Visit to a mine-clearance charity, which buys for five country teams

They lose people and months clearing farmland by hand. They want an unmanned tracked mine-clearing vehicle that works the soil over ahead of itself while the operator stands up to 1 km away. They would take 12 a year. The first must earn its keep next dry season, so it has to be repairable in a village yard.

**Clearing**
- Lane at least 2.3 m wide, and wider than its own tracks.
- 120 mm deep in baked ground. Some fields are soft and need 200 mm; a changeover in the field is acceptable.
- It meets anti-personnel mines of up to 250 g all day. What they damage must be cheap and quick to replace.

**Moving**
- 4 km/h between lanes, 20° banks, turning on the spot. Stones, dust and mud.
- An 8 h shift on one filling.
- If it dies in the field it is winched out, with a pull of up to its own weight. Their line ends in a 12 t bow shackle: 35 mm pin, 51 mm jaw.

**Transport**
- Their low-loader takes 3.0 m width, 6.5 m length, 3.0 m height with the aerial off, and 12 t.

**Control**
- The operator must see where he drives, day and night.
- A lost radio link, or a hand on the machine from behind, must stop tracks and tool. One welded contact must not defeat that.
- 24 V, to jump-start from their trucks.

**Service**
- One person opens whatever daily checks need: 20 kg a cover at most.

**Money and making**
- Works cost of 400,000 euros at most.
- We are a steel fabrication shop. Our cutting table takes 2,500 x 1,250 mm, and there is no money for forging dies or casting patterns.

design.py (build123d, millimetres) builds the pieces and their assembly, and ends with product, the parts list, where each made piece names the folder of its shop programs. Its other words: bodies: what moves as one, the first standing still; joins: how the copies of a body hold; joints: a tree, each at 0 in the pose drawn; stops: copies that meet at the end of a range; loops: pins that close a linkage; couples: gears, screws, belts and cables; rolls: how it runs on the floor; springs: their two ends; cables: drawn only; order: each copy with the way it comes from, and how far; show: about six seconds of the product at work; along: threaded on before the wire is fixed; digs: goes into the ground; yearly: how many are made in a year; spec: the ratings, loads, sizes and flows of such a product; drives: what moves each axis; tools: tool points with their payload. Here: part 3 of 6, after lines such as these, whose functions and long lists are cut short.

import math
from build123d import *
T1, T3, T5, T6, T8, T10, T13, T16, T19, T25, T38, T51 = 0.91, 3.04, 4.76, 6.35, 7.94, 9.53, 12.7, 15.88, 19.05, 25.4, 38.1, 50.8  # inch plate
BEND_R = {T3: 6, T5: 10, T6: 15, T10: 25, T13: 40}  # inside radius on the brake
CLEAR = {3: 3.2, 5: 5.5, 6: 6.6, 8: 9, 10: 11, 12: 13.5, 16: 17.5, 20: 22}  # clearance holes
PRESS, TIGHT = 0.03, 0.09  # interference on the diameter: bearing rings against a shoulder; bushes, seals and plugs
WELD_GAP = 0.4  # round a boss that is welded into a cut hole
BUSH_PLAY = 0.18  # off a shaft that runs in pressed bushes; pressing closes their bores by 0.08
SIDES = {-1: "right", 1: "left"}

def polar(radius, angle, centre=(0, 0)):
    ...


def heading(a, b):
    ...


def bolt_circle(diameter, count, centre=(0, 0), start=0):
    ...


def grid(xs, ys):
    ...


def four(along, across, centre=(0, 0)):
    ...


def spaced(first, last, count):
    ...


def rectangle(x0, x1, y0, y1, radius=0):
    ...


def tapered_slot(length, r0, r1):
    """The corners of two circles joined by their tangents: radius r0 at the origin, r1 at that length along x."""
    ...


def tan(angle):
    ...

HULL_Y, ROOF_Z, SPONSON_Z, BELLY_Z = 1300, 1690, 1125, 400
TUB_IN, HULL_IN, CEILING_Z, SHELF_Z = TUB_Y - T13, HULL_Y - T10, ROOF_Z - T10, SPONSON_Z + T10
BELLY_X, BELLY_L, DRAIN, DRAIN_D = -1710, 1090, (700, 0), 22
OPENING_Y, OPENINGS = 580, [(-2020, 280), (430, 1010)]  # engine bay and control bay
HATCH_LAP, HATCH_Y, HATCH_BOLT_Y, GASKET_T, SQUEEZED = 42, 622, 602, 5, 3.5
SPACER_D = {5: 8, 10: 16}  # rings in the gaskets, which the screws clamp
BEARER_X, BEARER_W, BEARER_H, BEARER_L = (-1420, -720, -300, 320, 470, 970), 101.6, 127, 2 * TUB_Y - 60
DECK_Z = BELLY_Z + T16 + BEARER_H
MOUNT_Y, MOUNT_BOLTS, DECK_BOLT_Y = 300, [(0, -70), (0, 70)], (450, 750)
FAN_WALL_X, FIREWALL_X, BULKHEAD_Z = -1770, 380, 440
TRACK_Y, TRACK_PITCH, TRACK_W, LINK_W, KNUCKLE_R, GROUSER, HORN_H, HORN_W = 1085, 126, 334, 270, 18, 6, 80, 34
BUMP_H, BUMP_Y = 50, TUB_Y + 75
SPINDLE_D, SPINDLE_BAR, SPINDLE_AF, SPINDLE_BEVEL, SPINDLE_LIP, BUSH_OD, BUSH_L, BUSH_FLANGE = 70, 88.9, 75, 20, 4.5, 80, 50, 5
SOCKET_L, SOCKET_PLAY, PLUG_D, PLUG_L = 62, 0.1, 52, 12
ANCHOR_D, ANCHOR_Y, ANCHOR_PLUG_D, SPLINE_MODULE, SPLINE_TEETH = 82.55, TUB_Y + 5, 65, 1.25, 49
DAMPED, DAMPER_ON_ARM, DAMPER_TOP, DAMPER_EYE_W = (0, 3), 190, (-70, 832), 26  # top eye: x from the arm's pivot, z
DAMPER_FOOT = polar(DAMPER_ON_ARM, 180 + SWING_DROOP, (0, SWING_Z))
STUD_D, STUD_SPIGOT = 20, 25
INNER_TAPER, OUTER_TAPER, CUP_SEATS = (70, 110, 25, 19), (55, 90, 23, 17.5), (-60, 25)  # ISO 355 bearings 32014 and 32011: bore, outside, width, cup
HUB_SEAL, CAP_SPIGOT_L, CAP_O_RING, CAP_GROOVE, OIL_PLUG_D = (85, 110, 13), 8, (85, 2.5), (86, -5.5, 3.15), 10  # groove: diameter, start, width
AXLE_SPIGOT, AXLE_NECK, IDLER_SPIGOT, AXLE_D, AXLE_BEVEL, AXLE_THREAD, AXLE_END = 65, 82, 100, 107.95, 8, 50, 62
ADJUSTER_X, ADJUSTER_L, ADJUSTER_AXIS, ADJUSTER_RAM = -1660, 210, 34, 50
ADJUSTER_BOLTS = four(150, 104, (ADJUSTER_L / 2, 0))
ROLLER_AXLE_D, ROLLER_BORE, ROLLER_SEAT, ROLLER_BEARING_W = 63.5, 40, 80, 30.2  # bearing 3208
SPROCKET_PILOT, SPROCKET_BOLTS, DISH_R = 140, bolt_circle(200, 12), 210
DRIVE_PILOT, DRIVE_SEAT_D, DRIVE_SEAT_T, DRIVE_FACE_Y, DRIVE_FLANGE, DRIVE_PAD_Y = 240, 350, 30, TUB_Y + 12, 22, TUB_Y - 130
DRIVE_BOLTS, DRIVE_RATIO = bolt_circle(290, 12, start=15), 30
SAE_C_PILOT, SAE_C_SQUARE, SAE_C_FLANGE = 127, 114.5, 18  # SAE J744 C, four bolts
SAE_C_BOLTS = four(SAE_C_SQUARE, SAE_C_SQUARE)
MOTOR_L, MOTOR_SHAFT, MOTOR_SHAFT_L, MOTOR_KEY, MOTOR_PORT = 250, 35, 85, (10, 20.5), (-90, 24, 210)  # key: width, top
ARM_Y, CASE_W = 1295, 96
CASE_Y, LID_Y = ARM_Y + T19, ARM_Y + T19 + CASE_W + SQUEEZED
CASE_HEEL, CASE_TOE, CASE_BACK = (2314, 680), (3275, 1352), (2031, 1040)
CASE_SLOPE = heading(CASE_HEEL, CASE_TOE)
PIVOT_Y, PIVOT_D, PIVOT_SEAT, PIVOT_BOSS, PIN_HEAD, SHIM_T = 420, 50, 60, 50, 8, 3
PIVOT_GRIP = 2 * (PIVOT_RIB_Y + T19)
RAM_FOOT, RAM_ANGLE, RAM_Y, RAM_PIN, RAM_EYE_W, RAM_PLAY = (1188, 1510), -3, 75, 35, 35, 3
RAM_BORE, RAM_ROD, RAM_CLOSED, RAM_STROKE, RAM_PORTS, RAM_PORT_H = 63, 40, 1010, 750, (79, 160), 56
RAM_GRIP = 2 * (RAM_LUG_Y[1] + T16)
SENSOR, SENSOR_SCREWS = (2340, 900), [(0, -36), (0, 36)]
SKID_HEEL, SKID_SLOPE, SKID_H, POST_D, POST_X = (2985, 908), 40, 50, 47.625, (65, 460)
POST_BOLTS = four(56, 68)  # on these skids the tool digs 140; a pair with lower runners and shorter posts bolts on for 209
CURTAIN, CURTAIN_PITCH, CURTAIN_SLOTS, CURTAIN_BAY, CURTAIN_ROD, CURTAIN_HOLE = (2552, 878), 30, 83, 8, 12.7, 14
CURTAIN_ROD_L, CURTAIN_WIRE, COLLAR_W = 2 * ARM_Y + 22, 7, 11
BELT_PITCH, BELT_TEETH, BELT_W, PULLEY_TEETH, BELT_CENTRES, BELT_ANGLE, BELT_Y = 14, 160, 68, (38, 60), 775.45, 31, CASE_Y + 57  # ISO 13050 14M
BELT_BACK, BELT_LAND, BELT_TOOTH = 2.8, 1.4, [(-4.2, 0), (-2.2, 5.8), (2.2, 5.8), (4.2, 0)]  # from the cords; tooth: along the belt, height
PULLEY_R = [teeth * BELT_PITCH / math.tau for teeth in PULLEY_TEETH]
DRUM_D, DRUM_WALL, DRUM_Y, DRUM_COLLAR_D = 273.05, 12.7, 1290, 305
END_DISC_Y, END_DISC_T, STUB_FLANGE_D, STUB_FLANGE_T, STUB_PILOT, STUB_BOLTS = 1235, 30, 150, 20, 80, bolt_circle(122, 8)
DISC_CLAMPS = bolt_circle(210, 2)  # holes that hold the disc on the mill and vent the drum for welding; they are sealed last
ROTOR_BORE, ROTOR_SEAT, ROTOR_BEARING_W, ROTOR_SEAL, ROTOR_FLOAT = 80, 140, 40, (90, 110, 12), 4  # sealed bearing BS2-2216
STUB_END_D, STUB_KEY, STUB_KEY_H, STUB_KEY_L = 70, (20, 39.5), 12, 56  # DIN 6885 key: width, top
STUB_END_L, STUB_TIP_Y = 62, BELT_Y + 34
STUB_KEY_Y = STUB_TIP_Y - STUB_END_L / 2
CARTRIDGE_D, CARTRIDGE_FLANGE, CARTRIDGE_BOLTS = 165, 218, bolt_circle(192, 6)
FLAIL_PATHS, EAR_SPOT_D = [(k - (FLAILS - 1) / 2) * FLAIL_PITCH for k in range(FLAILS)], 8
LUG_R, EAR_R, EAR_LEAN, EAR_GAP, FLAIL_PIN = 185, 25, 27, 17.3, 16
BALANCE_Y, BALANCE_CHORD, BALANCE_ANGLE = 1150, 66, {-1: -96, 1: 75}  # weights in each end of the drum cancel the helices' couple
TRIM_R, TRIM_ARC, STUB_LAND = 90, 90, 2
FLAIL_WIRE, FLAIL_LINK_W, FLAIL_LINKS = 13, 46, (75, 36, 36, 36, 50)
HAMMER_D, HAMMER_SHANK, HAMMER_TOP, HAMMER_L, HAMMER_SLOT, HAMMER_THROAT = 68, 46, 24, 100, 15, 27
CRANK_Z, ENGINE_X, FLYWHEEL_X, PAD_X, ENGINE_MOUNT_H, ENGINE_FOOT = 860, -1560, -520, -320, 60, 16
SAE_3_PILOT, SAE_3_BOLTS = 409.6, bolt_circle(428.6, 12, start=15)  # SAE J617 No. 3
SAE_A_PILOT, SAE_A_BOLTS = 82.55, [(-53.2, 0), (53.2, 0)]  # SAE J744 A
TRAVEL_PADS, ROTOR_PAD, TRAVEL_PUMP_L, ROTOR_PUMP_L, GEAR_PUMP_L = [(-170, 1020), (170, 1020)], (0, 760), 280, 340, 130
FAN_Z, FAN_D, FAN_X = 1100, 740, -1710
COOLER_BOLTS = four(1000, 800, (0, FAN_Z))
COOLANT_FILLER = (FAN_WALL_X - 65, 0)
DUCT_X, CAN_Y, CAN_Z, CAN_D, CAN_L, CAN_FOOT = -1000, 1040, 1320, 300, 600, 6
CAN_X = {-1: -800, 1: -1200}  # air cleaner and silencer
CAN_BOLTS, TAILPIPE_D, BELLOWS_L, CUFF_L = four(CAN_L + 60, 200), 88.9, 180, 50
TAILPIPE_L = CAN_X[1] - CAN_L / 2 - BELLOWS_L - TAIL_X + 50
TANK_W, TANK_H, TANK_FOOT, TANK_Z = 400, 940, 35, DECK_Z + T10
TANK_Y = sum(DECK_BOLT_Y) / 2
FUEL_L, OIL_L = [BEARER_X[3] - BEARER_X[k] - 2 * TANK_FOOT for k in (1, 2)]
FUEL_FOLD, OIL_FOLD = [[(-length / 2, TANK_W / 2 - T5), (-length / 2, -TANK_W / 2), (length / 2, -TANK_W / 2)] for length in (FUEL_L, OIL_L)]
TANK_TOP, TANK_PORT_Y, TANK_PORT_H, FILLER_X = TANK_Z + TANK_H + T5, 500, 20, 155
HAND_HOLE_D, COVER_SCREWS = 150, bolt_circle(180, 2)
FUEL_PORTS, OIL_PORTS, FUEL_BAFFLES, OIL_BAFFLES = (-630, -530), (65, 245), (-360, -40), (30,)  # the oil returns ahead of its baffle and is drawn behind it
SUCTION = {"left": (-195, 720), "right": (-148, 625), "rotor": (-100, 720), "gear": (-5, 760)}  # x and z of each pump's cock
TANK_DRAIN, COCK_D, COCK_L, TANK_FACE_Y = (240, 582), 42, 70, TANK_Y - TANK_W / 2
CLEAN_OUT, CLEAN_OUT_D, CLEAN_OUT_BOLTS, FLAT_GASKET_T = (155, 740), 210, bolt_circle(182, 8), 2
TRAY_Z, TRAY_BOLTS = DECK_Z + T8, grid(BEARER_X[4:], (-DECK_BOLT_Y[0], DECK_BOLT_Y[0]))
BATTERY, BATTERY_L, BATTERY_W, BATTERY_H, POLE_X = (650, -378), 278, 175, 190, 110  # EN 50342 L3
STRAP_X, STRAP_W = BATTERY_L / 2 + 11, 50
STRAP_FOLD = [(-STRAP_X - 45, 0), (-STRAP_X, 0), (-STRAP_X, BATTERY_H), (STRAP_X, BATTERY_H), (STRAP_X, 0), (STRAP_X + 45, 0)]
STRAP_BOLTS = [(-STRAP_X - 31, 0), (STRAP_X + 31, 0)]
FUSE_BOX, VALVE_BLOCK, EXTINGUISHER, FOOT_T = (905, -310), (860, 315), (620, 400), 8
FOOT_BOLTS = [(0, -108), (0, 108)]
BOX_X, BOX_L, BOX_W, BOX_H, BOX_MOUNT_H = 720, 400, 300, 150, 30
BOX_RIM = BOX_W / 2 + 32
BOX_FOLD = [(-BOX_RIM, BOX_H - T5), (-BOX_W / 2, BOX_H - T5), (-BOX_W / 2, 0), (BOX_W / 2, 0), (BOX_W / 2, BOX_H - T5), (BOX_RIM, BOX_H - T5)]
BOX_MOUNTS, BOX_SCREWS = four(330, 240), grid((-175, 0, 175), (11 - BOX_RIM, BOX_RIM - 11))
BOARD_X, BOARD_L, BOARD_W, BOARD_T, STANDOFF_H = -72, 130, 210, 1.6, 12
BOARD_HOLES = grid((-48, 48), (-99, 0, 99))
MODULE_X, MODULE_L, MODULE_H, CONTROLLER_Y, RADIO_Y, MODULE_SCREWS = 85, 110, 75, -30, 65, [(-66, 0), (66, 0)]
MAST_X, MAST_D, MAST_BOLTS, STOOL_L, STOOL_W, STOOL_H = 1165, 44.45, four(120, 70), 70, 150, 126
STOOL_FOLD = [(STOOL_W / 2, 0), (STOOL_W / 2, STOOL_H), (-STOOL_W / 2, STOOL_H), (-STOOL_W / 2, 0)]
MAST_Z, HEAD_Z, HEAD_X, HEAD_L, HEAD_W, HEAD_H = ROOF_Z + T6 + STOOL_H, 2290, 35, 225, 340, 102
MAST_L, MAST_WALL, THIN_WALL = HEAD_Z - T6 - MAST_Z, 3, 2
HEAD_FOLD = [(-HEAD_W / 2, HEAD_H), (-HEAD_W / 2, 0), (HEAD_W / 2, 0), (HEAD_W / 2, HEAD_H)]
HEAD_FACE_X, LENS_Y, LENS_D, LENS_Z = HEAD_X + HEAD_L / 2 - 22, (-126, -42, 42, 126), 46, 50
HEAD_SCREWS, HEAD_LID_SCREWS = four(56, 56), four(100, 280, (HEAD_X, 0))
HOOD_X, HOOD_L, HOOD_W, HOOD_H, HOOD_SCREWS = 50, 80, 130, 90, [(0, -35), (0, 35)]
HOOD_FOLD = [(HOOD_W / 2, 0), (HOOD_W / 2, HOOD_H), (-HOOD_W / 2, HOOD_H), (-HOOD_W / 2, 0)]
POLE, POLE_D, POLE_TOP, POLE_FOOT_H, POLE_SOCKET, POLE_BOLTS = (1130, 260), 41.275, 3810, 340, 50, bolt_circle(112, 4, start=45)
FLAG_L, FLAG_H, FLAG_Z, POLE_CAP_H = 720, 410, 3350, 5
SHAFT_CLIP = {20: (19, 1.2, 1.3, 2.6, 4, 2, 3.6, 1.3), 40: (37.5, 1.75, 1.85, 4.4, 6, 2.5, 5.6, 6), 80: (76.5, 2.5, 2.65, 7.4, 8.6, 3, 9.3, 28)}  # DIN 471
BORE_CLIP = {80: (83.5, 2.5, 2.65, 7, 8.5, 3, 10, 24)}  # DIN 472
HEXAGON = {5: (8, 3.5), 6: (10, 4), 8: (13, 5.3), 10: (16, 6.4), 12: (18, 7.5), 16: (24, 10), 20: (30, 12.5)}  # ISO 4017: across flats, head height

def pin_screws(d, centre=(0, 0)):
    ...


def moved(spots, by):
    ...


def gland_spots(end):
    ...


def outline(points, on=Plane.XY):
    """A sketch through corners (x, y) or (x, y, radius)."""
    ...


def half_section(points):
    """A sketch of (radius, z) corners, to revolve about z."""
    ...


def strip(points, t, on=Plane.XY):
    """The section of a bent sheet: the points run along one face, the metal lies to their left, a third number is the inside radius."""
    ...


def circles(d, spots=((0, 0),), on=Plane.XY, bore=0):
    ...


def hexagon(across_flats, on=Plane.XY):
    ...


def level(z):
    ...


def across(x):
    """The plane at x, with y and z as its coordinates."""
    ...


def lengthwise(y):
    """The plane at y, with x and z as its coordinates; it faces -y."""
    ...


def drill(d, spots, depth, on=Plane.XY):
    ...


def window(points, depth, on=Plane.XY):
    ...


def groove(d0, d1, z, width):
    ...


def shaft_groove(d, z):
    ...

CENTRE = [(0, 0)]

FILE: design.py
def post_foot(x):
    return polar(SKID_H, SKID_SLOPE + 90, polar(x, SKID_SLOPE, SKID_HEEL))


def post_length(x):
    """From the skid up to its flange under the belt case."""
    foot = post_foot(x)
    return (polar(math.dist(CASE_HEEL, foot), CASE_SLOPE - heading(CASE_HEEL, foot))[1] - T13) / math.cos(math.radians(SKID_SLOPE - CASE_SLOPE))


def post_seat(x):
    """The middle of that flange, on the case."""
    return polar(T13, CASE_SLOPE + 90, polar(post_length(x), SKID_SLOPE + 90, post_foot(x)))


def make_skid_flange():
    with BuildPart() as piece:
        extrude(outline(rectangle(-42, 42, -CASE_W / 2, CASE_W / 2, 10)), amount=T13)
        drill(CLEAR[12], POST_BOLTS, T13)
    return piece.part


def skid_post(x):
    with BuildPart() as piece:
        extrude(circles(POST_D), amount=post_length(x) + POST_D)
        split(bisect_by=Plane((0, 0, post_length(x)), z_dir=(tan(SKID_SLOPE - CASE_SLOPE), 0, 1)), keep=Keep.BOTTOM)
    return piece.part


def make_rear_skid_post():
    return skid_post(POST_X[0])


def make_front_skid_post():
    return skid_post(POST_X[1])


def headed_pin(d, grip, play):
    with BuildPart() as piece:
        shank, head, end = (d - play) / 2, d / 2 + 20, grip + 4
        revolve(half_section([(0, -PIN_HEAD), (head - 1, -PIN_HEAD), (head, 1 - PIN_HEAD), (head, 0), (shank, 0), (shank, end - 2), (shank - 1, end), (0, end)]), Axis.Z)
        drill(CLEAR[8], pin_screws(d), -PIN_HEAD)
    return piece.part


def make_pivot_pin():
    return headed_pin(PIVOT_D, PIVOT_GRIP, BUSH_PLAY)


def make_cylinder_pin():
    return headed_pin(RAM_PIN, RAM_GRIP, 0.08)


def make_drum():
    with BuildPart() as piece:
        extrude(circles(DRUM_D, bore=DRUM_D - 2 * DRUM_WALL), amount=DRUM_Y, both=True)
        for k, y in enumerate(FLAIL_PATHS):  # the welding jig of each pair of ears has its pin here
            drill(EAR_SPOT_D, [(0, -y)], -3, Plane.YZ.rotated((0, 0, flail_angles(k)[0])).offset(DRUM_D / 2))
    return piece.part


def make_drum_collar():
    with BuildPart() as piece:
        extrude(circles(DRUM_COLLAR_D, bore=DRUM_D + WELD_GAP), amount=T10)
    return piece.part


def make_drum_end_disc(stock=0):
    with BuildPart() as piece:
        rim, land, bore, back = (DRUM_D - WELD_GAP) / 2 - DRUM_WALL, STUB_FLANGE_D / 2 + 3, STUB_PILOT / 2, -END_DISC_T
        revolve(half_section([(bore - stock, back + 1 + stock), (bore + 1, back), (rim - 1, back), (rim, back + 1), (rim, -STUB_LAND - 8), (rim - 8, -STUB_LAND), (land, -STUB_LAND), (land, stock),
                              (bore + 1 + stock, stock), (bore - stock, -1 - stock)]), Axis.Z)
        drill(12, STUB_BOLTS, END_DISC_T + stock, level(back))
        drill(CLEAR[6], DISC_CLAMPS, back)
    return piece.part


def make_balance_weight():
    with BuildPart() as piece:
        extrude(circles(DRUM_D - 2 * DRUM_WALL - WELD_GAP), amount=T38)
        window(rectangle(-DRUM_D, BALANCE_CHORD, -DRUM_D, DRUM_D), T38)
    return piece.part


def make_trim_weight():
    """The finished rotor is spun to ISO 21940 G16; each trim weight is then cut to length and welded where the machine shows."""
    with BuildPart() as piece:
        revolve(outline(rectangle(TRIM_R, (DRUM_D - WELD_GAP) / 2 - DRUM_WALL, 0, T38), Plane.XZ.rotated((0, 0, -TRIM_ARC / 2))), Axis.Z, TRIM_ARC)
    return piece.part


def flail_ear(hole, t):
    with BuildPart() as piece:
        apex, base = LUG_R + EAR_R / math.sin(math.radians(EAR_LEAN)), 100
        half = (apex - base) * tan(EAR_LEAN)
        extrude(outline([(base, -half), (apex, 0, EAR_R), (base, half)]), amount=t)
        drill(DRUM_D + 0.2, CENTRE, t)
        drill(hole, [(LUG_R, 0)], t)
    return piece.part


def make_plain_ear():
    return flail_ear(FLAIL_PIN, T13)


def make_tapped_ear():
    return flail_ear(12, T19)


def hammer_blank():
    with BuildPart() as piece:
        shank, rim = HAMMER_SHANK / 2, HAMMER_D / 2
        revolve(half_section([(0, -HAMMER_L), (rim - 4, -HAMMER_L), (rim, 2 - HAMMER_L), (rim, 4 - HAMMER_L), (shank, 16 - HAMMER_L, 20), (shank, HAMMER_TOP, 16), (0, HAMMER_TOP)]), Axis.Z)
    return piece.part


def make_hammer():
    with BuildPart() as piece:
        rim = HAMMER_D / 2
        add(hammer_blank())
        window(rectangle(-HAMMER_SLOT / 2, HAMMER_SLOT / 2, -HAMMER_THROAT, HAMMER_TOP + 5, 1.5), HAMMER_D, across(-rim))
        drill(FLAIL_PIN, CENTRE, HAMMER_D, lengthwise(rim))
    return piece.part


def make_rotor_stub():
    with BuildPart() as piece:
        pilot, flange, seal, seat, end = STUB_PILOT / 2 - 0.03, STUB_FLANGE_D / 2, ROTOR_SEAL[0] / 2, (ROTOR_BORE + PRESS) / 2, STUB_END_D / 2 - 0.02
        bearing, tip = ARM_Y - END_DISC_Y, STUB_TIP_Y - END_DISC_Y
        shoulder = tip - STUB_END_L
        revolve(half_section([(0, -8), (pilot - 1, -8), (pilot, -7), (pilot, 0), (flange, 0), (flange, STUB_FLANGE_T - 1), (flange - 1, STUB_FLANGE_T), (seal, STUB_FLANGE_T, 5), (seal, bearing - 2), (seal - 0.7, bearing),
                              (seat, bearing), (seat, shoulder - 1), (seat - 1, shoulder), (end, shoulder), (end, tip - 1), (end - 1, tip), (0, tip)]), Axis.Z)
        shaft_groove(ROTOR_BORE, bearing + ROTOR_BEARING_W)
        drill(CLEAR[12], STUB_BOLTS, STUB_FLANGE_T)
        with BuildSketch(across(STUB_KEY[1] - STUB_KEY_H)):
            with Locations((0, STUB_KEY_Y - END_DISC_Y)):
                SlotOverall(STUB_KEY_L, STUB_KEY[0], rotation=90)
        extrude(amount=STUB_KEY_H, mode=Mode.SUBTRACT)
    return piece.part


def make_bearing_cartridge():
    with BuildPart() as piece:
        spigot, flange, seat, seal = CARTRIDGE_D / 2 - 0.05, CARTRIDGE_FLANGE / 2, ROTOR_SEAT / 2, ROTOR_SEAL[1] / 2
        floor, back, end = -ROTOR_FLOAT, -ROTOR_FLOAT - ROTOR_SEAL[2] - 5, ROTOR_BEARING_W + ROTOR_FLOAT
        revolve(half_section([(seal + 1, back), (spigot - 1, back), (spigot, back + 1), (spigot, T19), (flange, T19), (flange, end - 1), (flange - 1, end),
                              (seat + 1, end), (seat, end - 1), (seat, floor), (seat - 6, floor), (seat - 6, floor - 3), (seal, floor - 3), (seal, back + 1)]), Axis.Z)
        drill(CLEAR[12], CARTRIDGE_BOLTS, end)
    return piece.part


def make_bearing_cover():
    with BuildPart() as piece:
        extrude(circles(CARTRIDGE_FLANGE, bore=ROTOR_SEAT - 12), amount=T6)
        drill(CLEAR[12], CARTRIDGE_BOLTS, T6)
    return piece.part


# ================================================================ tanks, tray and control box


def tank_floor(length):
    with BuildPart() as piece:
        extrude(outline(rectangle(-length / 2 - TANK_FOOT - 20, length / 2 + TANK_FOOT + 20, -TANK_W / 2 - 6, TANK_W / 2 + 6, 8)), amount=T10)
        drill(CLEAR[12], four(length + 2 * TANK_FOOT, DECK_BOLT_Y[1] - DECK_BOLT_Y[0]), T10)
    return piece.part


def tank_x(length):
    return BEARER_X[3] - TANK_FOOT - length / 2


def tank_lid(length, s, ports):
    with BuildPart() as piece:
        y = s * (TANK_PORT_Y - TANK_Y)
        extrude(outline(rectangle(-length / 2 - 6, length / 2 + 6, -TANK_W / 2 - 6, TANK_W / 2 + 6, 8)), amount=T5)
        drill(30 + WELD_GAP, [(x - tank_x(length), y) for x in ports], T5)
        drill(70 + WELD_GAP, [(FILLER_X - tank_x(length), y)], T5)
    return piece.part


def make_fuel_tank_floor():
    return tank_floor(FUEL_L)


def make_oil_tank_floor():
    return tank_floor(OIL_L)


def make_fuel_tank_lid():
    return tank_lid(FUEL_L, -1, FUEL_PORTS)


def make_oil_tank_lid():
    return tank_lid(OIL_L, 1, OIL_PORTS)


def tank_wall(fold):
    with BuildPart() as piece:
        extrude(strip(fold, T5), amount=TANK_H)
    return piece.part


def tank_front(fold, length, s, cocks):
    """The wall toward the engine, with the cocks and the clean-out hole."""
    with BuildPart() as piece:
        add(tank_wall(fold))
        for d, spots in ((COCK_D + WELD_GAP, cocks), (HAND_HOLE_D, [CLEAN_OUT])):
            drill(d, [(s * (x - tank_x(length)), z - TANK_Z) for x, z in spots], -T5, lengthwise(-TANK_W / 2))
    return piece.part


def make_fuel_tank_wall():
    return tank_wall(FUEL_FOLD)


def make_fuel_tank_front():
    return tank_front(FUEL_FOLD, FUEL_L, -1, [TANK_DRAIN])


def make_oil_tank_wall():
    return tank_wall(OIL_FOLD)


def make_oil_tank_front():
    return tank_front(OIL_FOLD, OIL_L, 1, [TANK_DRAIN, *SUCTION.values()])


def make_tank_baffle():
    with BuildPart() as piece:
        half, gap = TANK_W / 2 - T5, 50
        extrude(outline([(gap - half, 0), (half - gap, 0), (half, gap), (half, TANK_H - gap), (-half, TANK_H - gap), (-half, gap)]), amount=T3)
        drill(HAND_HOLE_D, [(0, CLEAN_OUT[1] - TANK_Z)], T3)
    return piece.part


def clean_out_disc(t, hole, bore=HAND_HOLE_D):
    with BuildPart() as piece:
        extrude(circles(CLEAN_OUT_D, bore=bore), amount=t)
        drill(hole, CLEAN_OUT_BOLTS, t)
    return piece.part


def make_tank_ring():
    return clean_out_disc(T13, 8)


def make_tank_cover():
    return clean_out_disc(T6, CLEAR[8], 0)


def make_tailpipe():
    with BuildPart() as piece:
        extrude(circles(TAILPIPE_D, bore=TAILPIPE_D - 2 * THIN_WALL), amount=TAILPIPE_L)
    return piece.part


TRAY_FEET = [p for unit in (FUSE_BOX, VALVE_BLOCK, EXTINGUISHER) for p in moved(FOOT_BOLTS, unit)]


def make_equipment_tray():
    with BuildPart() as piece:
        extrude(outline(rectangle(OPENINGS[1][0] + 15, OPENINGS[1][1] - 15, 3 - OPENING_Y, OPENING_Y - 3, 10)), amount=T8)
        drill(CLEAR[12], TRAY_BOLTS, T8)
        drill(8, TRAY_FEET + moved(STRAP_BOLTS, BATTERY) + moved(BOX_MOUNTS, (BOX_X, 0)), T8)
    return piece.part


def make_battery_strap():
    with BuildPart() as piece:
        extrude(strip(STRAP_FOLD, T5), amount=STRAP_W / 2, both=True)
        drill(CLEAR[8], STRAP_BOLTS, -T5, Plane.XZ)
    return piece.part


def make_battery_stop():
    with BuildPart() as piece:
        x, y = BATTERY_L / 2 + 0.2, BATTERY_W + 0.2
        extrude(outline([(-x - 16, 120), (-x, 120), (-x, y, 4), (x, y, 4), (x, 120), (x + 16, 120), (x + 16, y + 16, 8), (-x - 16, y + 16, 8)]), amount=T10)
    return piece.part


def make_control_box():
    with BuildPart() as piece:
        extrude(strip(BOX_FOLD, T5), amount=BOX_L / 2 - T5, both=True)
        modules = [p for y in (CONTROLLER_Y, RADIO_Y) for p in moved(MODULE_SCREWS, (MODULE_X, y))]
        for d, spots in ((CLEAR[8], BOX_MOUNTS), (3, moved(BOARD_HOLES, (BOARD_X, 0))), (5, modules)):
            drill(d, [(y, x) for x, y in spots], -T5, Plane.XZ)
        drill(5, [(y, x) for x, y in BOX_SCREWS], T5, lengthwise(BOX_H))
    return piece.part


def gland_plate(end):
    with BuildPart() as piece:
        extrude(outline(rectangle(-BOX_W / 2, BOX_W / 2, 0, BOX_H)), amount=T5)
        extrude(outline(rectangle(-BOX_RIM, BOX_RIM, BOX_H - 16, BOX_H)), amount=T5)  # closes the gasket's land at the corners
        drill(16, gland_spots(end), T5)  # M16 x 1.5
    return piece.part


def make_rear_gland_plate():
    return gland_plate(-1)


def make_front_gland_plate():
    return gland_plate(1)


def box_lid_blank(t, hole):
    with BuildPart() as piece:
        extrude(outline(rectangle(-BOX_L / 2 - 4, BOX_L / 2 + 4, -BOX_RIM, BOX_RIM, 5)), amount=t)
        drill(hole, BOX_SCREWS, t)
    return piece.part


def make_control_box_lid():
    return box_lid_blank(T5, CLEAR[5])


def make_control_box_gasket():
    with BuildPart() as piece:
        add(box_lid_blank(GASKET_T, SPACER_D[5] + 0.5))
        window(rectangle(8 - BOX_L / 2, BOX_L / 2 - 8, -BOX_W / 2, BOX_W / 2, 5), GASKET_T)
    return piece.part


def make_stop_and_valve_board():
    with BuildPart() as piece:
        extrude(outline(rectangle(-BOARD_L / 2, BOARD_L / 2, -BOARD_W / 2, BOARD_W / 2)), amount=BOARD_T)
        drill(CLEAR[3], BOARD_HOLES, BOARD_T)
    return piece.part


# ================================================================ mast and pole


def make_mast_foot():
    with BuildPart() as piece:
        extrude(outline(rectangle(-78, 78, -STOOL_W / 2 - 8, STOOL_W / 2 + 8, 12)), amount=T6)
        drill(CLEAR[10], MAST_BOLTS, T6)
        drill(24, CENTRE, T6)
    return piece.part


def make_mast_stool():
    with BuildPart() as piece:
        extrude(strip(STOOL_FOLD, T10), amount=STOOL_L / 2, both=True)
        drill(24, CENTRE, T10, lengthwise(STOOL_H))
    return piece.part


def make_mast_collar():
    with BuildPart() as piece:
        bore = MAST_D / 2 + 0.15
        revolve(half_section([(bore, 0), (34, 0), (34, 12), (bore + 3, 34), (bore, 34)]), Axis.Z)
    return piece.part


def make_mast_post():
    with BuildPart() as piece:
        extrude(circles(MAST_D, bore=MAST_D - 2 * MAST_WALL), amount=MAST_L)
    return piece.part


def make_mast_flange():
    with BuildPart() as piece:
        extrude(circles(104, bore=24), amount=T6)
        drill(CLEAR[6], HEAD_SCREWS, T6)
    return piece.part


def make_head_shell():
    with BuildPart() as piece:
        extrude(strip(HEAD_FOLD, T3, level(HEAD_X)), amount=HEAD_L / 2, both=True)
        drill(CLEAR[6], HEAD_SCREWS, -T3, Plane.XZ)
        drill(24, CENTRE, -T3, Plane.XZ)
    return piece.part


def make_head_back():
    with BuildPart() as piece:
        half = HEAD_W / 2 - T3 - 0.1
        extrude(outline([(-half, HEAD_H), (-half, T3, BEND_R[T3] + 1), (half, T3, BEND_R[T3] + 1), (half, HEAD_H)]), amount=T3)
    return piece.part

def make_head_face():
    with BuildPart() as piece:
        add(make_head_back())
        drill(LENS_D, grid(LENS_Y, [LENS_Z]), T3)
    return piece.part


def make_head_lid():
    with BuildPart() as piece:
        extrude(outline(rectangle(HEAD_X - HEAD_L / 2, HEAD_X + HEAD_L / 2 + 6, -HEAD_W / 2, HEAD_W / 2, 3)), amount=T3)
        drill(CLEAR[6], HEAD_LID_SCREWS + moved(HOOD_SCREWS, (HOOD_X, 0)), T3)
        drill(16, [(HOOD_X, 0)], T3)
    return piece.part


def make_camera_hood():
    with BuildPart() as piece:
        extrude(strip(HOOD_FOLD, T3), amount=HOOD_L / 2, both=True)
    return piece.part


def make_flag_pole():
    with BuildPart() as piece:
        extrude(circles(POLE_D, bore=POLE_D - 2 * THIN_WALL), amount=POLE_TOP - POLE_CAP_H - ROOF_Z - POLE_FOOT_H + POLE_SOCKET)
    return piece.part


# ================================================================ bought parts and units
def block(x0, x1, y0, y1, z0, z1, radius=0):
    extrude(outline(rectangle(x0, x1, y0, y1, radius), level(z0)), amount=z1 - z0)


def boss(d, spots, length, on=Plane.XY, bore=0):
    extrude(circles(d, spots, on, bore), amount=length)


def hex_bolt(d, length):
    with BuildPart() as piece:
        extrude(hexagon(HEXAGON[d][0]), amount=HEXAGON[d][1])
        boss(d, CENTRE, -length)
    return piece.part


def make_bolt_m5x12():
    return hex_bolt(5, 12)


def make_bolt_m5x16():
    return hex_bolt(5, 16)


def make_bolt_m6x12():
    return hex_bolt(6, 12)


def make_bolt_m6x20():
    return hex_bolt(6, 20)


def make_bolt_m8x12():
    return hex_bolt(8, 12)


def make_bolt_m8x20():
    return hex_bolt(8, 20)


def make_bolt_m10x20():
    return hex_bolt(10, 20)


def make_bolt_m10x30():
    return hex_bolt(10, 30)


def make_bolt_m12x25():
    return hex_bolt(12, 25)


def make_bolt_m12x30():
    return hex_bolt(12, 30)


def make_bolt_m12x35():
    return hex_bolt(12, 35)


def make_bolt_m12x50():
    return hex_bolt(12, 50)


def make_bolt_m16x35():
    return hex_bolt(16, 35)


def make_bolt_m16x40():
    return hex_bolt(16, 40)


def make_bolt_m16x50():
    return hex_bolt(16, 50)


def make_wheel_bolt():
    return hex_bolt(16, 70)


def make_transport_lock_bolt():
    return hex_bolt(20, 40)


def button_screw(length):
    with BuildPart() as piece:
        revolve(half_section([(0, -length), (5, -length), (5, 0), (8.75, 0), (8.75, 1), (7, 4), (3.6, 5.5), (0, 5.5)]), Axis.Z)
        extrude(hexagon(6, level(5.5)), amount=-3.5, mode=Mode.SUBTRACT)
    return piece.part


def make_button_screw_m10x16():
    return button_screw(16)


def make_button_screw_m10x20():
    return button_screw(20)


def make_armour_bolt():
    with BuildPart() as piece:
        revolve(half_section([(0, -22), (6, -22), (6, 0), (22, 0), (22, 4), (18, 4), (18, 34, 17), (0, 34)]), Axis.Z)
        extrude(hexagon(36.5), amount=16)
    return piece.part


def make_stub_screw():
    with BuildPart() as piece:
        boss(18, CENTRE, 12)
        boss(12, CENTRE, -40)
        extrude(hexagon(10, level(12)), amount=-6, mode=Mode.SUBTRACT)
    return piece.part


def make_flail_screw():
    with BuildPart() as piece:
        boss(24, CENTRE, 11)
        boss(FLAIL_PIN - 0.04, CENTRE, -T13 - EAR_GAP)
        boss(12, CENTRE, -T13 - EAR_GAP - 18)
        extrude(hexagon(8, level(11)), amount=-6, mode=Mode.SUBTRACT)
    return piece.part


def set_screw(d, length):
    with BuildPart() as piece:
        boss(d, CENTRE, -length)
        extrude(hexagon(d / 2), amount=-0.4 * d, mode=Mode.SUBTRACT)
    return piece.part


def make_jack_screw():
    return set_screw(12, 50)


def make_oil_plug():
    return set_screw(OIL_PLUG_D, 8)


def make_pole_set_screw():
    return set_screw(8, 8)


def lock_nut(d, height):
    with BuildPart() as piece:
        extrude(hexagon(HEXAGON[d][0]), amount=height)
        boss(HEXAGON[d][0] - 2, CENTRE, height + 0.3 * d)
        drill(d, CENTRE, 2 * height)
    return piece.part


def washer(bore, outside, t):
    with BuildPart() as piece:
        boss(outside, CENTRE, t, bore=bore)
    return piece.part


def make_washer_m16():
    return washer(17, 50, 3)


def make_shim_ring():
    return washer(PIVOT_D, 78, SHIM_T)


def make_locating_ring():
    return washer(ROTOR_SEAT - 13, ROTOR_SEAT - 0.2, ROTOR_FLOAT)


def gasket_spacer(d):
    return washer(CLEAR[d], SPACER_D[d], SQUEEZED)


def make_hatch_spacer():
    return gasket_spacer(10)


def make_lid_spacer():
    return gasket_spacer(5)


def make_drain_plug():
    with BuildPart() as piece:
        boss(27, CENTRE, 4)
        boss(DRAIN_D, CENTRE, -14)
        extrude(hexagon(10, level(4)), amount=-7.5, mode=Mode.SUBTRACT)
    return piece.part


def make_drain_valve():
    with BuildPart() as piece:
        add(make_drain_plug())
        drill(9, CENTRE, -14)  # its float ball isn't drawn
    return piece.part


def make_nut_m16():
    return lock_nut(16, 14.8)


def make_dome_nut():
    with BuildPart() as piece:
        extrude(hexagon(HEXAGON[12][0]), amount=9.6)
        revolve(half_section([(0, 0), (8.55, 0), (8.55, 24, 8.2), (0, 24)]), Axis.Z)
        drill(12, CENTRE, 14.4)
    return piece.part


def make_hammer_pin():
    with BuildPart() as piece:
        boss(FLAIL_PIN + 0.04, CENTRE, 45, level(-22.5), bore=10)
        window(rectangle(-1, 1, 0, FLAIL_PIN), 45, level(-22.5))
    return piece.part


def shaft_clip(d):
    with BuildPart() as piece:
        seat, t, _, width, lug, hole, gap, _ = SHAFT_CLIP[d]
        inner, beside = seat / 2, gap / 2 + hole
        with BuildSketch() as flat:
            with Locations((0, 0.2 * width)):
                Circle(inner + 0.8 * width)
            with Locations(*grid((-beside, beside), [-0.6 * inner])):
                Rectangle(2 * hole, inner + lug, align=(Align.CENTER, Align.MAX))
            Circle(inner + lug, mode=Mode.INTERSECT)
            Circle(inner, mode=Mode.SUBTRACT)
            Rectangle(gap, inner + 2 * lug, align=(Align.CENTER, Align.MAX), mode=Mode.SUBTRACT)
            fillet(flat.vertices(), 0.15 * width)
        extrude(amount=t)
        drill(hole, grid((-beside, beside), [-math.sqrt((inner + lug - hole) ** 2 - beside ** 2)]), t)
    return piece.part


def make_circlip_20():
    return shaft_clip(20)


def make_circlip_40():
    return shaft_clip(40)


def make_circlip_80():
    return shaft_clip(80)


def make_bore_circlip_80():
    with BuildPart() as piece:
        seat, t, _, width, lug, hole, gap, _ = BORE_CLIP[80]
        outer, reach = seat / 2, seat / 2 - lug + hole
        turn = math.degrees(math.asin((gap / 2 + hole) / reach))
        with BuildSketch() as flat:
            Circle(outer + width)
            with Locations((0, -0.2 * width)):
                Circle(outer - 0.8 * width, mode=Mode.SUBTRACT)
            with Locations(Rot(0, 0, turn) * Pos(-gap / 4, -outer)):
                Rectangle(2 * hole + gap / 2, 2 * lug)
            mirror(about=Plane.YZ)
            Circle(outer, mode=Mode.INTERSECT)
            Rectangle(gap, seat, align=(Align.CENTER, Align.MAX), mode=Mode.SUBTRACT)
            fillet(flat.vertices(), 0.2 * width)
        extrude(amount=t)
        drill(hole, [polar(reach, s * turn - 90) for s in SIDES], t)
    return piece.part


def flanged_bush(bore, outside, length):
    with BuildPart() as piece:
        r, seat, rim = bore / 2, (outside + TIGHT) / 2, outside / 2 + 9
        revolve(half_section([(r, -length), (seat - 0.5, -length), (seat, 1.5 - length), (seat, 0), (rim, 0), (rim, BUSH_FLANGE), (r + 1, BUSH_FLANGE), (r, BUSH_FLANGE - 1)]), Axis.Z)
    return piece.part


def make_arm_bush():
    return flanged_bush(SPINDLE_D, BUSH_OD, BUSH_L - 2)


def make_pivot_bush():
    return flanged_bush(PIVOT_D, PIVOT_SEAT, 25)


def cup_plug(d, length, wall):
    with BuildPart() as piece:
        boss(d + TIGHT, CENTRE, -length)
        drill(d - 2 * wall, CENTRE, wall - length)
    return piece.part


def make_cup_plug():
    return cup_plug(PLUG_D, PLUG_L, 2)


def make_anchor_plug():
    return cup_plug(ANCHOR_PLUG_D, PLUG_L, 2)


def make_rod_hole_plug():
    return cup_plug(CURTAIN_HOLE, 6, 1)


def raceway(bearing):
    _, outside, _, cup = bearing
    return [(outside / 2 - 2 - cup * tan(15), 0), (outside / 2 - 2, cup)]


def bearing_cup(bearing):
    with BuildPart() as piece:
        (small, large), rim = raceway(bearing), bearing[1] / 2
        revolve(half_section([small, (rim - 1.5, 0), (rim, 1.5), (rim, large[1]), large]), Axis.Z)
    return piece.part


def bearing_cone(bearing):
    with BuildPart() as piece:
        race, bore, width = raceway(bearing), bearing[0] / 2, bearing[2]
        rollers = moved([polar(along, heading(*race), race[0]) for along in (3, width - 6)], (-0.03, 0))
        revolve(half_section([(bore, 0), (bore + 4.5, 0), *rollers, (bore + 9, width - 4.5), (bore + 9, width), (bore + 1.5, width), (bore, width - 1.5)]), Axis.Z)
    return piece.part


def make_bearing_cup():
    return bearing_cup(OUTER_TAPER)


def make_inner_bearing_cup():
    return bearing_cup(INNER_TAPER)


def make_bearing_cone():
    return bearing_cone(OUTER_TAPER)


def make_inner_bearing_cone():
    return bearing_cone(INNER_TAPER)


def lip_seal(shaft, outside, width):
    with BuildPart() as piece:
        r, rim = shaft / 2, (outside + TIGHT) / 2
        revolve(half_section([(r + 2, 0), (rim, 0), (rim, width - 1), (rim - 1, width), (rim - 2.5, width), (rim - 2.5, 3), (r + 3.5, 3), (r + 3, width - 1), (r, width - 3)]), Axis.Z)
    return piece.part


def make_hub_seal():
    return lip_seal(*HUB_SEAL)  # its lips run in a sleeve of its own, which isn't drawn


def make_cap_o_ring():
    with BuildPart() as piece:
        Torus(sum(CAP_O_RING) / 2, CAP_O_RING[1] / 2)
    return piece.part


def make_rotor_seal():
    return lip_seal(*ROTOR_SEAL)


def make_axle_nut():
    with BuildPart() as piece:
        boss(70, CENTRE, 11, bore=AXLE_THREAD)
        for k in range(4):
            window(rectangle(32.5, 36, -3, 3), 11, Plane.XY.rotated((0, 0, 90 * k)))
    return piece.part


def bearing_ring(bore, outside, width, outer):
    with BuildPart() as piece:
        middle, rib, gap = (bore + outside) / 4, (outside - bore) / 10, 0.02 if outer else -0.02
        edge, ease = (outside / 2, -1.1) if outer else (bore / 2, 1.1)
        revolve(half_section([(edge + ease, 0), (edge, 1.1), (edge, width - 1.1), (edge + ease, width), (middle + gap, width), (middle + gap, width - 4 + gap), (middle + rib + gap, width - 4 + gap),
                              (middle + rib + gap, 4 - gap), (middle + gap, 4 - gap), (middle + gap, 0)]), Axis.Z)
    return piece.part


def make_roller_bearing_inner_ring():
    return bearing_ring(ROLLER_BORE, ROLLER_SEAT, ROLLER_BEARING_W, False)


def make_roller_bearing_outer_ring():
    return bearing_ring(ROLLER_BORE, ROLLER_SEAT, ROLLER_BEARING_W, True)


def make_rotor_bearing_inner_ring():
    return bearing_ring(ROTOR_BORE, ROTOR_SEAT, ROTOR_BEARING_W, False)


def make_rotor_bearing_outer_ring():
    return bearing_ring(ROTOR_BORE, ROTOR_SEAT, ROTOR_BEARING_W, True)


def make_bump_stop():
    with BuildPart() as piece:
        revolve(half_section([(0, -20), (6, -20), (6, 0), (29, 0), (24, BUMP_H, 10), (0, BUMP_H)]), Axis.Z)
    return piece.part


DAMPER_L = math.dist(DAMPER_FOOT, DAMPER_TOP)


def eye(d, bore, width, x, neck):
    extrude(circles(d, [(x, 0)]), amount=width / 2, both=True)
    block(min(x, x + neck), max(x, x + neck), -0.4 * d, 0.4 * d, -width / 2, width / 2)
    drill(bore, [(x, 0)], width, level(-width / 2))


def make_damper_tube():
    with BuildPart() as piece:
        boss(50, CENTRE, 280, across(28))
        drill(18.1, CENTRE, 270, across(38))
        eye(44, STUD_D, DAMPER_EYE_W, 0, 28)
    return piece.part


def make_damper_rod():
    with BuildPart() as piece:
        boss(58, CENTRE, -200, across(-28))
        drill(54, CENTRE, -190, across(-38))
        boss(18, CENTRE, -345, across(-28))
        eye(44, STUD_D, DAMPER_EYE_W, 0, -28)
    return piece.part


def make_adjuster_barrel():
    with BuildPart() as piece:
        block(0, ADJUSTER_L, -66, 66, 0, 12, 8)
        block(0, ADJUSTER_L, -36, 36, 0, 2 * ADJUSTER_AXIS + 2)
        boss(14, grid([ADJUSTER_L - 20], (-16, 16)), 2 * ADJUSTER_AXIS + 22)  # grease valve and relief valve
        drill(ADJUSTER_RAM + 0.1, [(0, ADJUSTER_AXIS)], ADJUSTER_L - 10, across(0))
        drill(CLEAR[12], ADJUSTER_BOLTS, 12)
    return piece.part


def make_adjuster_rod():
    with BuildPart() as piece:
        boss(ADJUSTER_RAM, CENTRE, ADJUSTER_L - 12, across(0))
        boss(16, CENTRE, -25, across(0))
    return piece.part


def make_final_drive_case():
    with BuildPart() as piece:
        pad, mouth = DRIVE_PAD_Y - DRIVE_FACE_Y, TRACK_Y - T10 - 24 - DRIVE_FACE_Y
        revolve(half_section([(SAE_C_PILOT / 2, pad), (100, pad), (100, -70), (DRIVE_PILOT / 2 - 0.04, -60), (DRIVE_PILOT / 2 - 0.04, 0), (165, 0), (165, DRIVE_FLANGE), (122, DRIVE_FLANGE), (122, 160), (100, mouth),
                              (60.05, mouth), (60.05, 90), (30.05, 90), (30.05, pad + 15), (SAE_C_PILOT / 2, pad + 15)]), Axis.Z)
        drill(CLEAR[16], DRIVE_BOLTS, DRIVE_FLANGE)
        drill(12, SAE_C_BOLTS, 24, level(pad))
    return piece.part


def make_final_drive_output():
    with BuildPart() as piece:
        boss(SPROCKET_PILOT, CENTRE, 2 * T10 + 8)
        boss(236, CENTRE, -23)
        boss(120, CENTRE, DRIVE_FACE_Y + 90.2 - TRACK_Y + T10)
        drill(SPROCKET_PILOT - 20, CENTRE, 20, level(2 * T10 - 2))
        drill(16, SPROCKET_BOLTS, -23)
    return piece.part


def keyed_bore(d, key, length, z):
    drill(d, CENTRE, length, level(z))
    window(rectangle(0, key[1] + 0.3, -key[0] / 2, key[0] / 2), length, level(z))


def make_final_drive_sun_shaft():
    with BuildPart() as piece:
        boss(60, CENTRE, DRIVE_FACE_Y + 90 - DRIVE_PAD_Y - 25, level(25))
        keyed_bore(MOTOR_SHAFT, MOTOR_KEY, MOTOR_SHAFT_L, 0)
    return piece.part


def make_motor_case():
    with BuildPart() as piece:
        block(-73, 73, -73, 73, -SAE_C_FLANGE, 0, 14)
        boss(SAE_C_PILOT - 0.05, CENTRE, 12)
        boss(124, CENTRE, 80 - MOTOR_L)
        block(MOTOR_PORT[0], 62, -43, 43, -MOTOR_L, 80 - MOTOR_L, 12)
        drill(CLEAR[12], SAE_C_BOLTS, -SAE_C_FLANGE)
        drill(45.1, CENTRE, -112, level(12))
    return piece.part


def make_motor_shaft():
    with BuildPart() as piece:
        boss(45, CENTRE, 124.8, level(-99.8))
        boss(MOTOR_SHAFT, CENTRE, MOTOR_SHAFT_L)
        block(0, MOTOR_KEY[1], -MOTOR_KEY[0] / 2, MOTOR_KEY[0] / 2, 38, MOTOR_SHAFT_L - 2)
    return piece.part


def on_belt(along, outside):
    """A point on the belt's upper half: so far along its cords from behind the motor's pulley, and so far outside them."""
    small, large = PULLEY_R
    normal = 90 + math.degrees(math.asin((large - small) / BELT_CENTRES))
    wrapped = small * math.radians(180 - normal)
    to_go = math.degrees((BELT_TEETH * BELT_PITCH / 2 - along) / large)
    if along < wrapped:
        return polar(small + outside, 180 - math.degrees(along / small))
    if to_go < normal:
        return polar(large + outside, to_go, (BELT_CENTRES, 0))
    return polar(along - wrapped, normal - 90, polar(small + outside, normal))


def make_rotor_belt():
    with BuildPart() as piece:
        upper = [on_belt((k + 0.5) * BELT_PITCH + along, -BELT_LAND - height) for k in range(BELT_TEETH // 2) for along, height in BELT_TOOTH]  # the teeth are round
        extrude(outline(tapered_slot(BELT_CENTRES, *[r + BELT_BACK for r in PULLEY_R])), amount=BELT_W / 2, both=True)
        window(upper + [(x, -y) for x, y in upper[::-1]], BELT_W, level(-BELT_W / 2))
    return piece.part


def pulley_teeth(k, half):
    teeth, radius = PULLEY_TEETH[k], PULLEY_R[k] - BELT_LAND - 0.03
    extrude(outline([polar(radius - 1.05 * height, 360 * (n + 0.5 + 1.08 * along / BELT_PITCH) / teeth) for n in range(teeth) for along, height in BELT_TOOTH]), amount=half, both=True)


def taper_bush(d, bore, key, back, face):
    """The slit bush that two screws draw into the pulley, so that it grips the shaft."""
    keyed_bore(bore, key, face - back, back)
    window(rectangle(-d / 2, 0, -1, 1), face - back, level(back))
    groove(d - 1, d + 1, face - 2, 2)
    drill(8, bolt_circle(d, 2, start=90), -8, level(face))


def make_motor_pulley():
    with BuildPart() as piece:
        half, collar = BELT_W / 2 + 2, CASE_Y + 25 - BELT_Y
        pulley_teeth(0, half)
        for s in SIDES:
            boss(186, CENTRE, 3 * s, level(s * half))
        drill(50, CENTRE, -half, level(collar))
        taper_bush(86, MOTOR_SHAFT, MOTOR_KEY, collar, half + 3)
    return piece.part


def make_rotor_pulley():
    with BuildPart() as piece:
        half, rim, hub = BELT_W / 2 + 4, CARTRIDGE_FLANGE + 8, -22
        pulley_teeth(1, half)
        drill(rim, CENTRE, -half, level(hub))
        groove(150, rim, hub, 10)
        groove(150, rim, 4, half)
        taper_bush(108, STUB_END_D, STUB_KEY, hub, half)
    return piece.part


def make_stub_key():
    with BuildPart() as piece:
        with BuildSketch(across(STUB_KEY[1] - STUB_KEY_H)):
            SlotOverall(STUB_KEY_L, STUB_KEY[0], rotation=90)
        extrude(amount=STUB_KEY_H)
    return piece.part


def round_link(wire, pitch, width):
    with BuildPart() as piece:
        with BuildSketch(across(pitch / 2)):
            with Locations(((width - wire) / 2, 0)):
                RegularPolygon(wire / 2, 8, major_radius=False, rotation=22.5)  # round wire
        sweep(path=outline(rectangle(-wire / 2, pitch + wire / 2, (wire - width) / 2, (width - wire) / 2, (width - wire) / 2)).wire())
    return piece.part


def link_chain(wire, pitches, width, pin):
    """A taut chain along +x that hangs on a pin at the origin; its links lie a hair apart."""
    links = {pitch: round_link(wire, pitch, width).solid() for pitch in set(pitches)}
    return Part([Location((sum(pitches[:k]) - 0.02 * k - pin / 2 - 0.06, 0, 0), (90 * (k % 2), 0, 0)) * links[pitch] for k, pitch in enumerate(pitches)])


def make_flail_chain():
    return link_chain(FLAIL_WIRE, FLAIL_LINKS, FLAIL_LINK_W, FLAIL_PIN)


def make_curtain_chain():
    return link_chain(CURTAIN_WIRE, [45] * 5, 28, CURTAIN_ROD)


def make_clamp_collar():
    with BuildPart() as piece:
        boss(28, CENTRE, COLLAR_W, bore=CURTAIN_ROD)
        window(rectangle(-0.6, 0.6, 0, 15), COLLAR_W)
        boss(4, [(10, COLLAR_W / 2)], 16, across(-8))  # its screw
    return piece.part


def make_cylinder_barrel():
    with BuildPart() as piece:
        gland = 75 + 64 + RAM_STROKE
        boss(RAM_BORE + 12, CENTRE, gland + 3, across(52))
        boss(29, grid((*RAM_PORTS, gland), [0]), -RAM_PORT_H, Plane.XZ)
        boss(15, [(RAM_PORT_H - 12, 0)], gland - RAM_PORTS[1], across(RAM_PORTS[1]))  # pipe from the second port to the rod side
        drill(21, grid(RAM_PORTS, [0]), 12, lengthwise(RAM_PORT_H))  # G 1/2
        drill(RAM_BORE, CENTRE, gland - 75, across(75))
        drill(RAM_ROD + 0.1, CENTRE, 70, across(gland))
        eye(76, RAM_PIN, RAM_EYE_W, 0, 52)
    return piece.part


def make_cylinder_rod():
    with BuildPart() as piece:
        boss(RAM_BORE - 0.1, CENTRE, 64, across(75 - RAM_CLOSED))
        boss(RAM_ROD, CENTRE, RAM_CLOSED - 125, across(75 - RAM_CLOSED))
        eye(76, RAM_PIN, RAM_EYE_W, 0, -52)
    return piece.part


def make_angle_sensor():
    with BuildPart() as piece:
        block(-20, 20, -46, 46, 0, 4, 8)
        boss(50, CENTRE, 30)
        drill(CLEAR[6], SENSOR_SCREWS, 4)
    return piece.part


ENGINE_FEET, GEARBOX_FEET = [grid([BEARER_X[k] - FLYWHEEL_X], (-MOUNT_Y, MOUNT_Y)) for k in (0, 2)]


def pack_feet(spots):
    sole = DECK_Z + ENGINE_MOUNT_H - CRANK_Z
    for x, y in spots:
        s = y / MOUNT_Y
        extrude(outline([(s * 160, 60), (s * 180, sole), (s * 350, sole), (s * 350, sole + ENGINE_FOOT), (s * 235, sole + ENGINE_FOOT), (s * 190, 60)], across(x - 55)), amount=110)
    drill(CLEAR[16], spots, ENGINE_FOOT, level(sole))


def make_diesel_engine():
    with BuildPart() as piece:
        front, duct, fan = ENGINE_X - FLYWHEEL_X, (DUCT_X - FLYWHEEL_X, CAN_Z - CRANK_Z), [(0, FAN_Z - CRANK_Z)]
        extrude(outline([(-170, -100), (170, -100), (170, 150), (135, 260), (135, 540), (-135, 540), (-135, 260), (-170, 150)], across(front)), amount=-front - 120)  # block and head
        extrude(outline([(-150, -100), (-115, -275, 30), (115, -275, 30), (150, -100)], across(front + 50)), amount=780)  # sump
        extrude(outline([(-115, 540), (115, 540), (110, 660, 25), (-110, 660, 25)], across(front + 40)), amount=860)  # rocker cover
        boss(451, CENTRE, -130, across(0))  # flywheel housing
        pack_feet(ENGINE_FEET)
        block(front + 120, -200, -215, -130, 400, 520, 20)  # inlet manifold
        boss(104, [duct], 140, lengthwise(-210))
        boss(80, [(160, 430)], 760, across(front + 80))  # exhaust manifold
        boss(216, [(242, duct[1])], 200, across(duct[0] - 100))  # turbocharger
        boss(170, [(235, 170)], 200, across(front))  # alternator
        block(-150, -60, -360, -160, 20, 140, 15)  # starter
        boss(110, [(-290, 80)], -260, across(-140))
        boss(95, [(-700, -205), (-590, -205)], 200, level(60))  # filters
        block(-125, -80, 0, 130, 380, 500, 5)  # engine controller
        for s in SIDES:  # coolant pipes
            boss(56, [(front + 28, fan[0][1] - s * 380)], -s * 230, lengthwise(s * 100))
        boss(190, CENTRE, -45, across(front))  # damper pulley
        boss(100, fan, -60, across(front))
        boss(40, fan, -120, across(front))
        drill(SAE_3_PILOT, CENTRE, -10, across(0))
        drill(10, SAE_3_BOLTS, -22, across(0))
    return piece.part


def make_engine_fan():
    with BuildPart() as piece:
        nose = ENGINE_X - 60.2 - FAN_X
        boss(220, CENTRE, 60, level(-30))
        boss(90, CENTRE, nose)
        for k in range(8):
            extrude(outline([(95, -35), (FAN_D / 2 - 8, -60, 20), (FAN_D / 2 - 8, 60, 20), (95, 35)], Plane(Rot(0, 0, 45 * k) * Rot(28, 0, 0))), amount=2, both=True)
        drill(40.1, CENTRE, -60, level(nose))
    return piece.part


def make_engine_mount():
    with BuildPart() as piece:
        block(-48, 48, -86, 86, 0, 8, 25)
        revolve(half_section([(0, 0), (47, 0), (47, ENGINE_MOUNT_H, 12), (0, ENGINE_MOUNT_H)]), Axis.Z)
        boss(16, CENTRE, ENGINE_MOUNT_H + 42)
        drill(CLEAR[12], MOUNT_BOLTS, 8)
    return piece.part


def make_cooler():
    with BuildPart() as piece:
        block(-130, 0, -560, 560, -480, 540, 10)
        for x in (-130, -12):  # the core lies between its tanks
            window(rectangle(-470, 470, -340, 340), 12, across(x))
        boss(FAN_D + 36, CENTRE, 95, across(0), bore=FAN_D + 20)
        boss(60, [(COOLANT_FILLER[0] - FAN_WALL_X, 0)], 25, level(540))  # filler cap
        drill(10, moved(COOLER_BOLTS, (0, -FAN_Z)), -20, across(0))
    return piece.part


PADS = moved([*TRAVEL_PADS, ROTOR_PAD], (0, -CRANK_Z))
PAD_BOLTS = [p for pad in PADS for p in moved(SAE_C_BOLTS, pad)]


def make_pump_gearbox():
    with BuildPart() as piece:
        face = across(PAD_X - FLYWHEEL_X)
        boss(SAE_3_PILOT - 0.1, CENTRE, -8, across(0))
        boss(451, CENTRE, 14, across(0))
        boss(370, CENTRE, 90, across(0))
        extrude(outline([(-75, -220, 100), (75, -220, 100), (350, 275, 100), (-350, 275, 100)], face), amount=-110)
        pack_feet(GEARBOX_FEET)
        drill(CLEAR[10], SAE_3_BOLTS, 14, across(0))
        drill(SAE_C_PILOT, PADS, -14, face)
        drill(12, PAD_BOLTS, -24, face)
    return piece.part


def piston_pump(length, half):
    with BuildPart() as piece:
        extrude(outline(rectangle(-73, 73, -73, 73, 14), across(0)), amount=SAE_C_FLANGE)
        boss(SAE_C_PILOT - 0.05, CENTRE, -12, across(0))
        boss(124, CENTRE, 80, across(0))
        extrude(outline(rectangle(-half, half, -100, 100, 25), across(80)), amount=length - 80)
        drill(CLEAR[12], SAE_C_BOLTS, SAE_C_FLANGE, across(0))
    return piece.part


def make_travel_pump():
    with BuildPart() as piece:
        add(piston_pump(TRAVEL_PUMP_L, 90))
        block(100, 250, -55, 55, 100, 120, 8)  # proportional control
    return piece.part


def make_rotor_pump():
    with BuildPart() as piece:
        add(piston_pump(ROTOR_PUMP_L, 105))
        block(ROTOR_PUMP_L - 80, ROTOR_PUMP_L, -245, 245, 70, 140, 8)  # manifold with the cross-port relief valves
        drill(SAE_A_PILOT, CENTRE, -8, across(ROTOR_PUMP_L))
        drill(10, SAE_A_BOLTS, -22, across(ROTOR_PUMP_L))
    return piece.part


def make_gear_pump():
    with BuildPart() as piece:
        extrude(outline(rectangle(-66, 66, -48, 48, 20), across(0)), amount=14)
        boss(SAE_A_PILOT - 0.05, CENTRE, -6, across(0))
        extrude(outline(rectangle(-38, 38, -52, 52, 20), across(14)), amount=GEAR_PUMP_L - 14)
        drill(CLEAR[10], SAE_A_BOLTS, 14, across(0))
    return piece.part


def canister(s):
    with BuildPart() as piece:
        floor = SHELF_Z - CAN_Z
        boss(CAN_D, CENTRE, CAN_L, across(-CAN_L / 2))
        boss(104, [(DUCT_X - CAN_X[s], 0)], s * (CAN_D / 2 + 30), Plane.XZ)
        for end in SIDES:
            block(*sorted((end * (CAN_L / 2 - 30), end * (CAN_L / 2 + 50))), -120, 120, floor, floor + CAN_FOOT)
            block(*sorted((end * (CAN_L / 2 - 30), end * (CAN_L / 2 - 24))), -120, 120, floor, -60)
        if s > 0:
            boss(TAILPIPE_D - 2 * THIN_WALL - 0.4, CENTRE, -CUFF_L, across(-CAN_L / 2), bore=TAILPIPE_D - 8)
        drill(CLEAR[10], CAN_BOLTS, CAN_FOOT, level(floor))
    return piece.part


def make_air_cleaner():
    return canister(-1)


def make_silencer():
    return canister(1)


def make_exhaust_bellows():
    with BuildPart() as piece:
        r = TAILPIPE_D / 2
        waves = [(r + 8 * (k % 2), z) for k, z in enumerate(spaced(CUFF_L + 5, BELLOWS_L - 10, 21))]
        revolve(half_section([(r - THIN_WALL, 0), (r, 0), *waves, (r, BELLOWS_L), (r - THIN_WALL - 0.2, BELLOWS_L), (r - THIN_WALL - 0.2, BELLOWS_L + CUFF_L), (r - 3.5, BELLOWS_L + CUFF_L),
                              (r - 3.5, BELLOWS_L - 4), *moved(waves[::-1], (-THIN_WALL, 0))]), Axis.Z)
    return piece.part


def band_clip(d, width, housing):
    with BuildPart() as piece:
        boss(d + 3, CENTRE, width, bore=d)
        block(-housing, housing, d / 2 + 0.5, d / 2 + 0.8 * housing, 0, width)
    return piece.part


def make_exhaust_clamp():
    return band_clip(TAILPIPE_D, 25, 20)
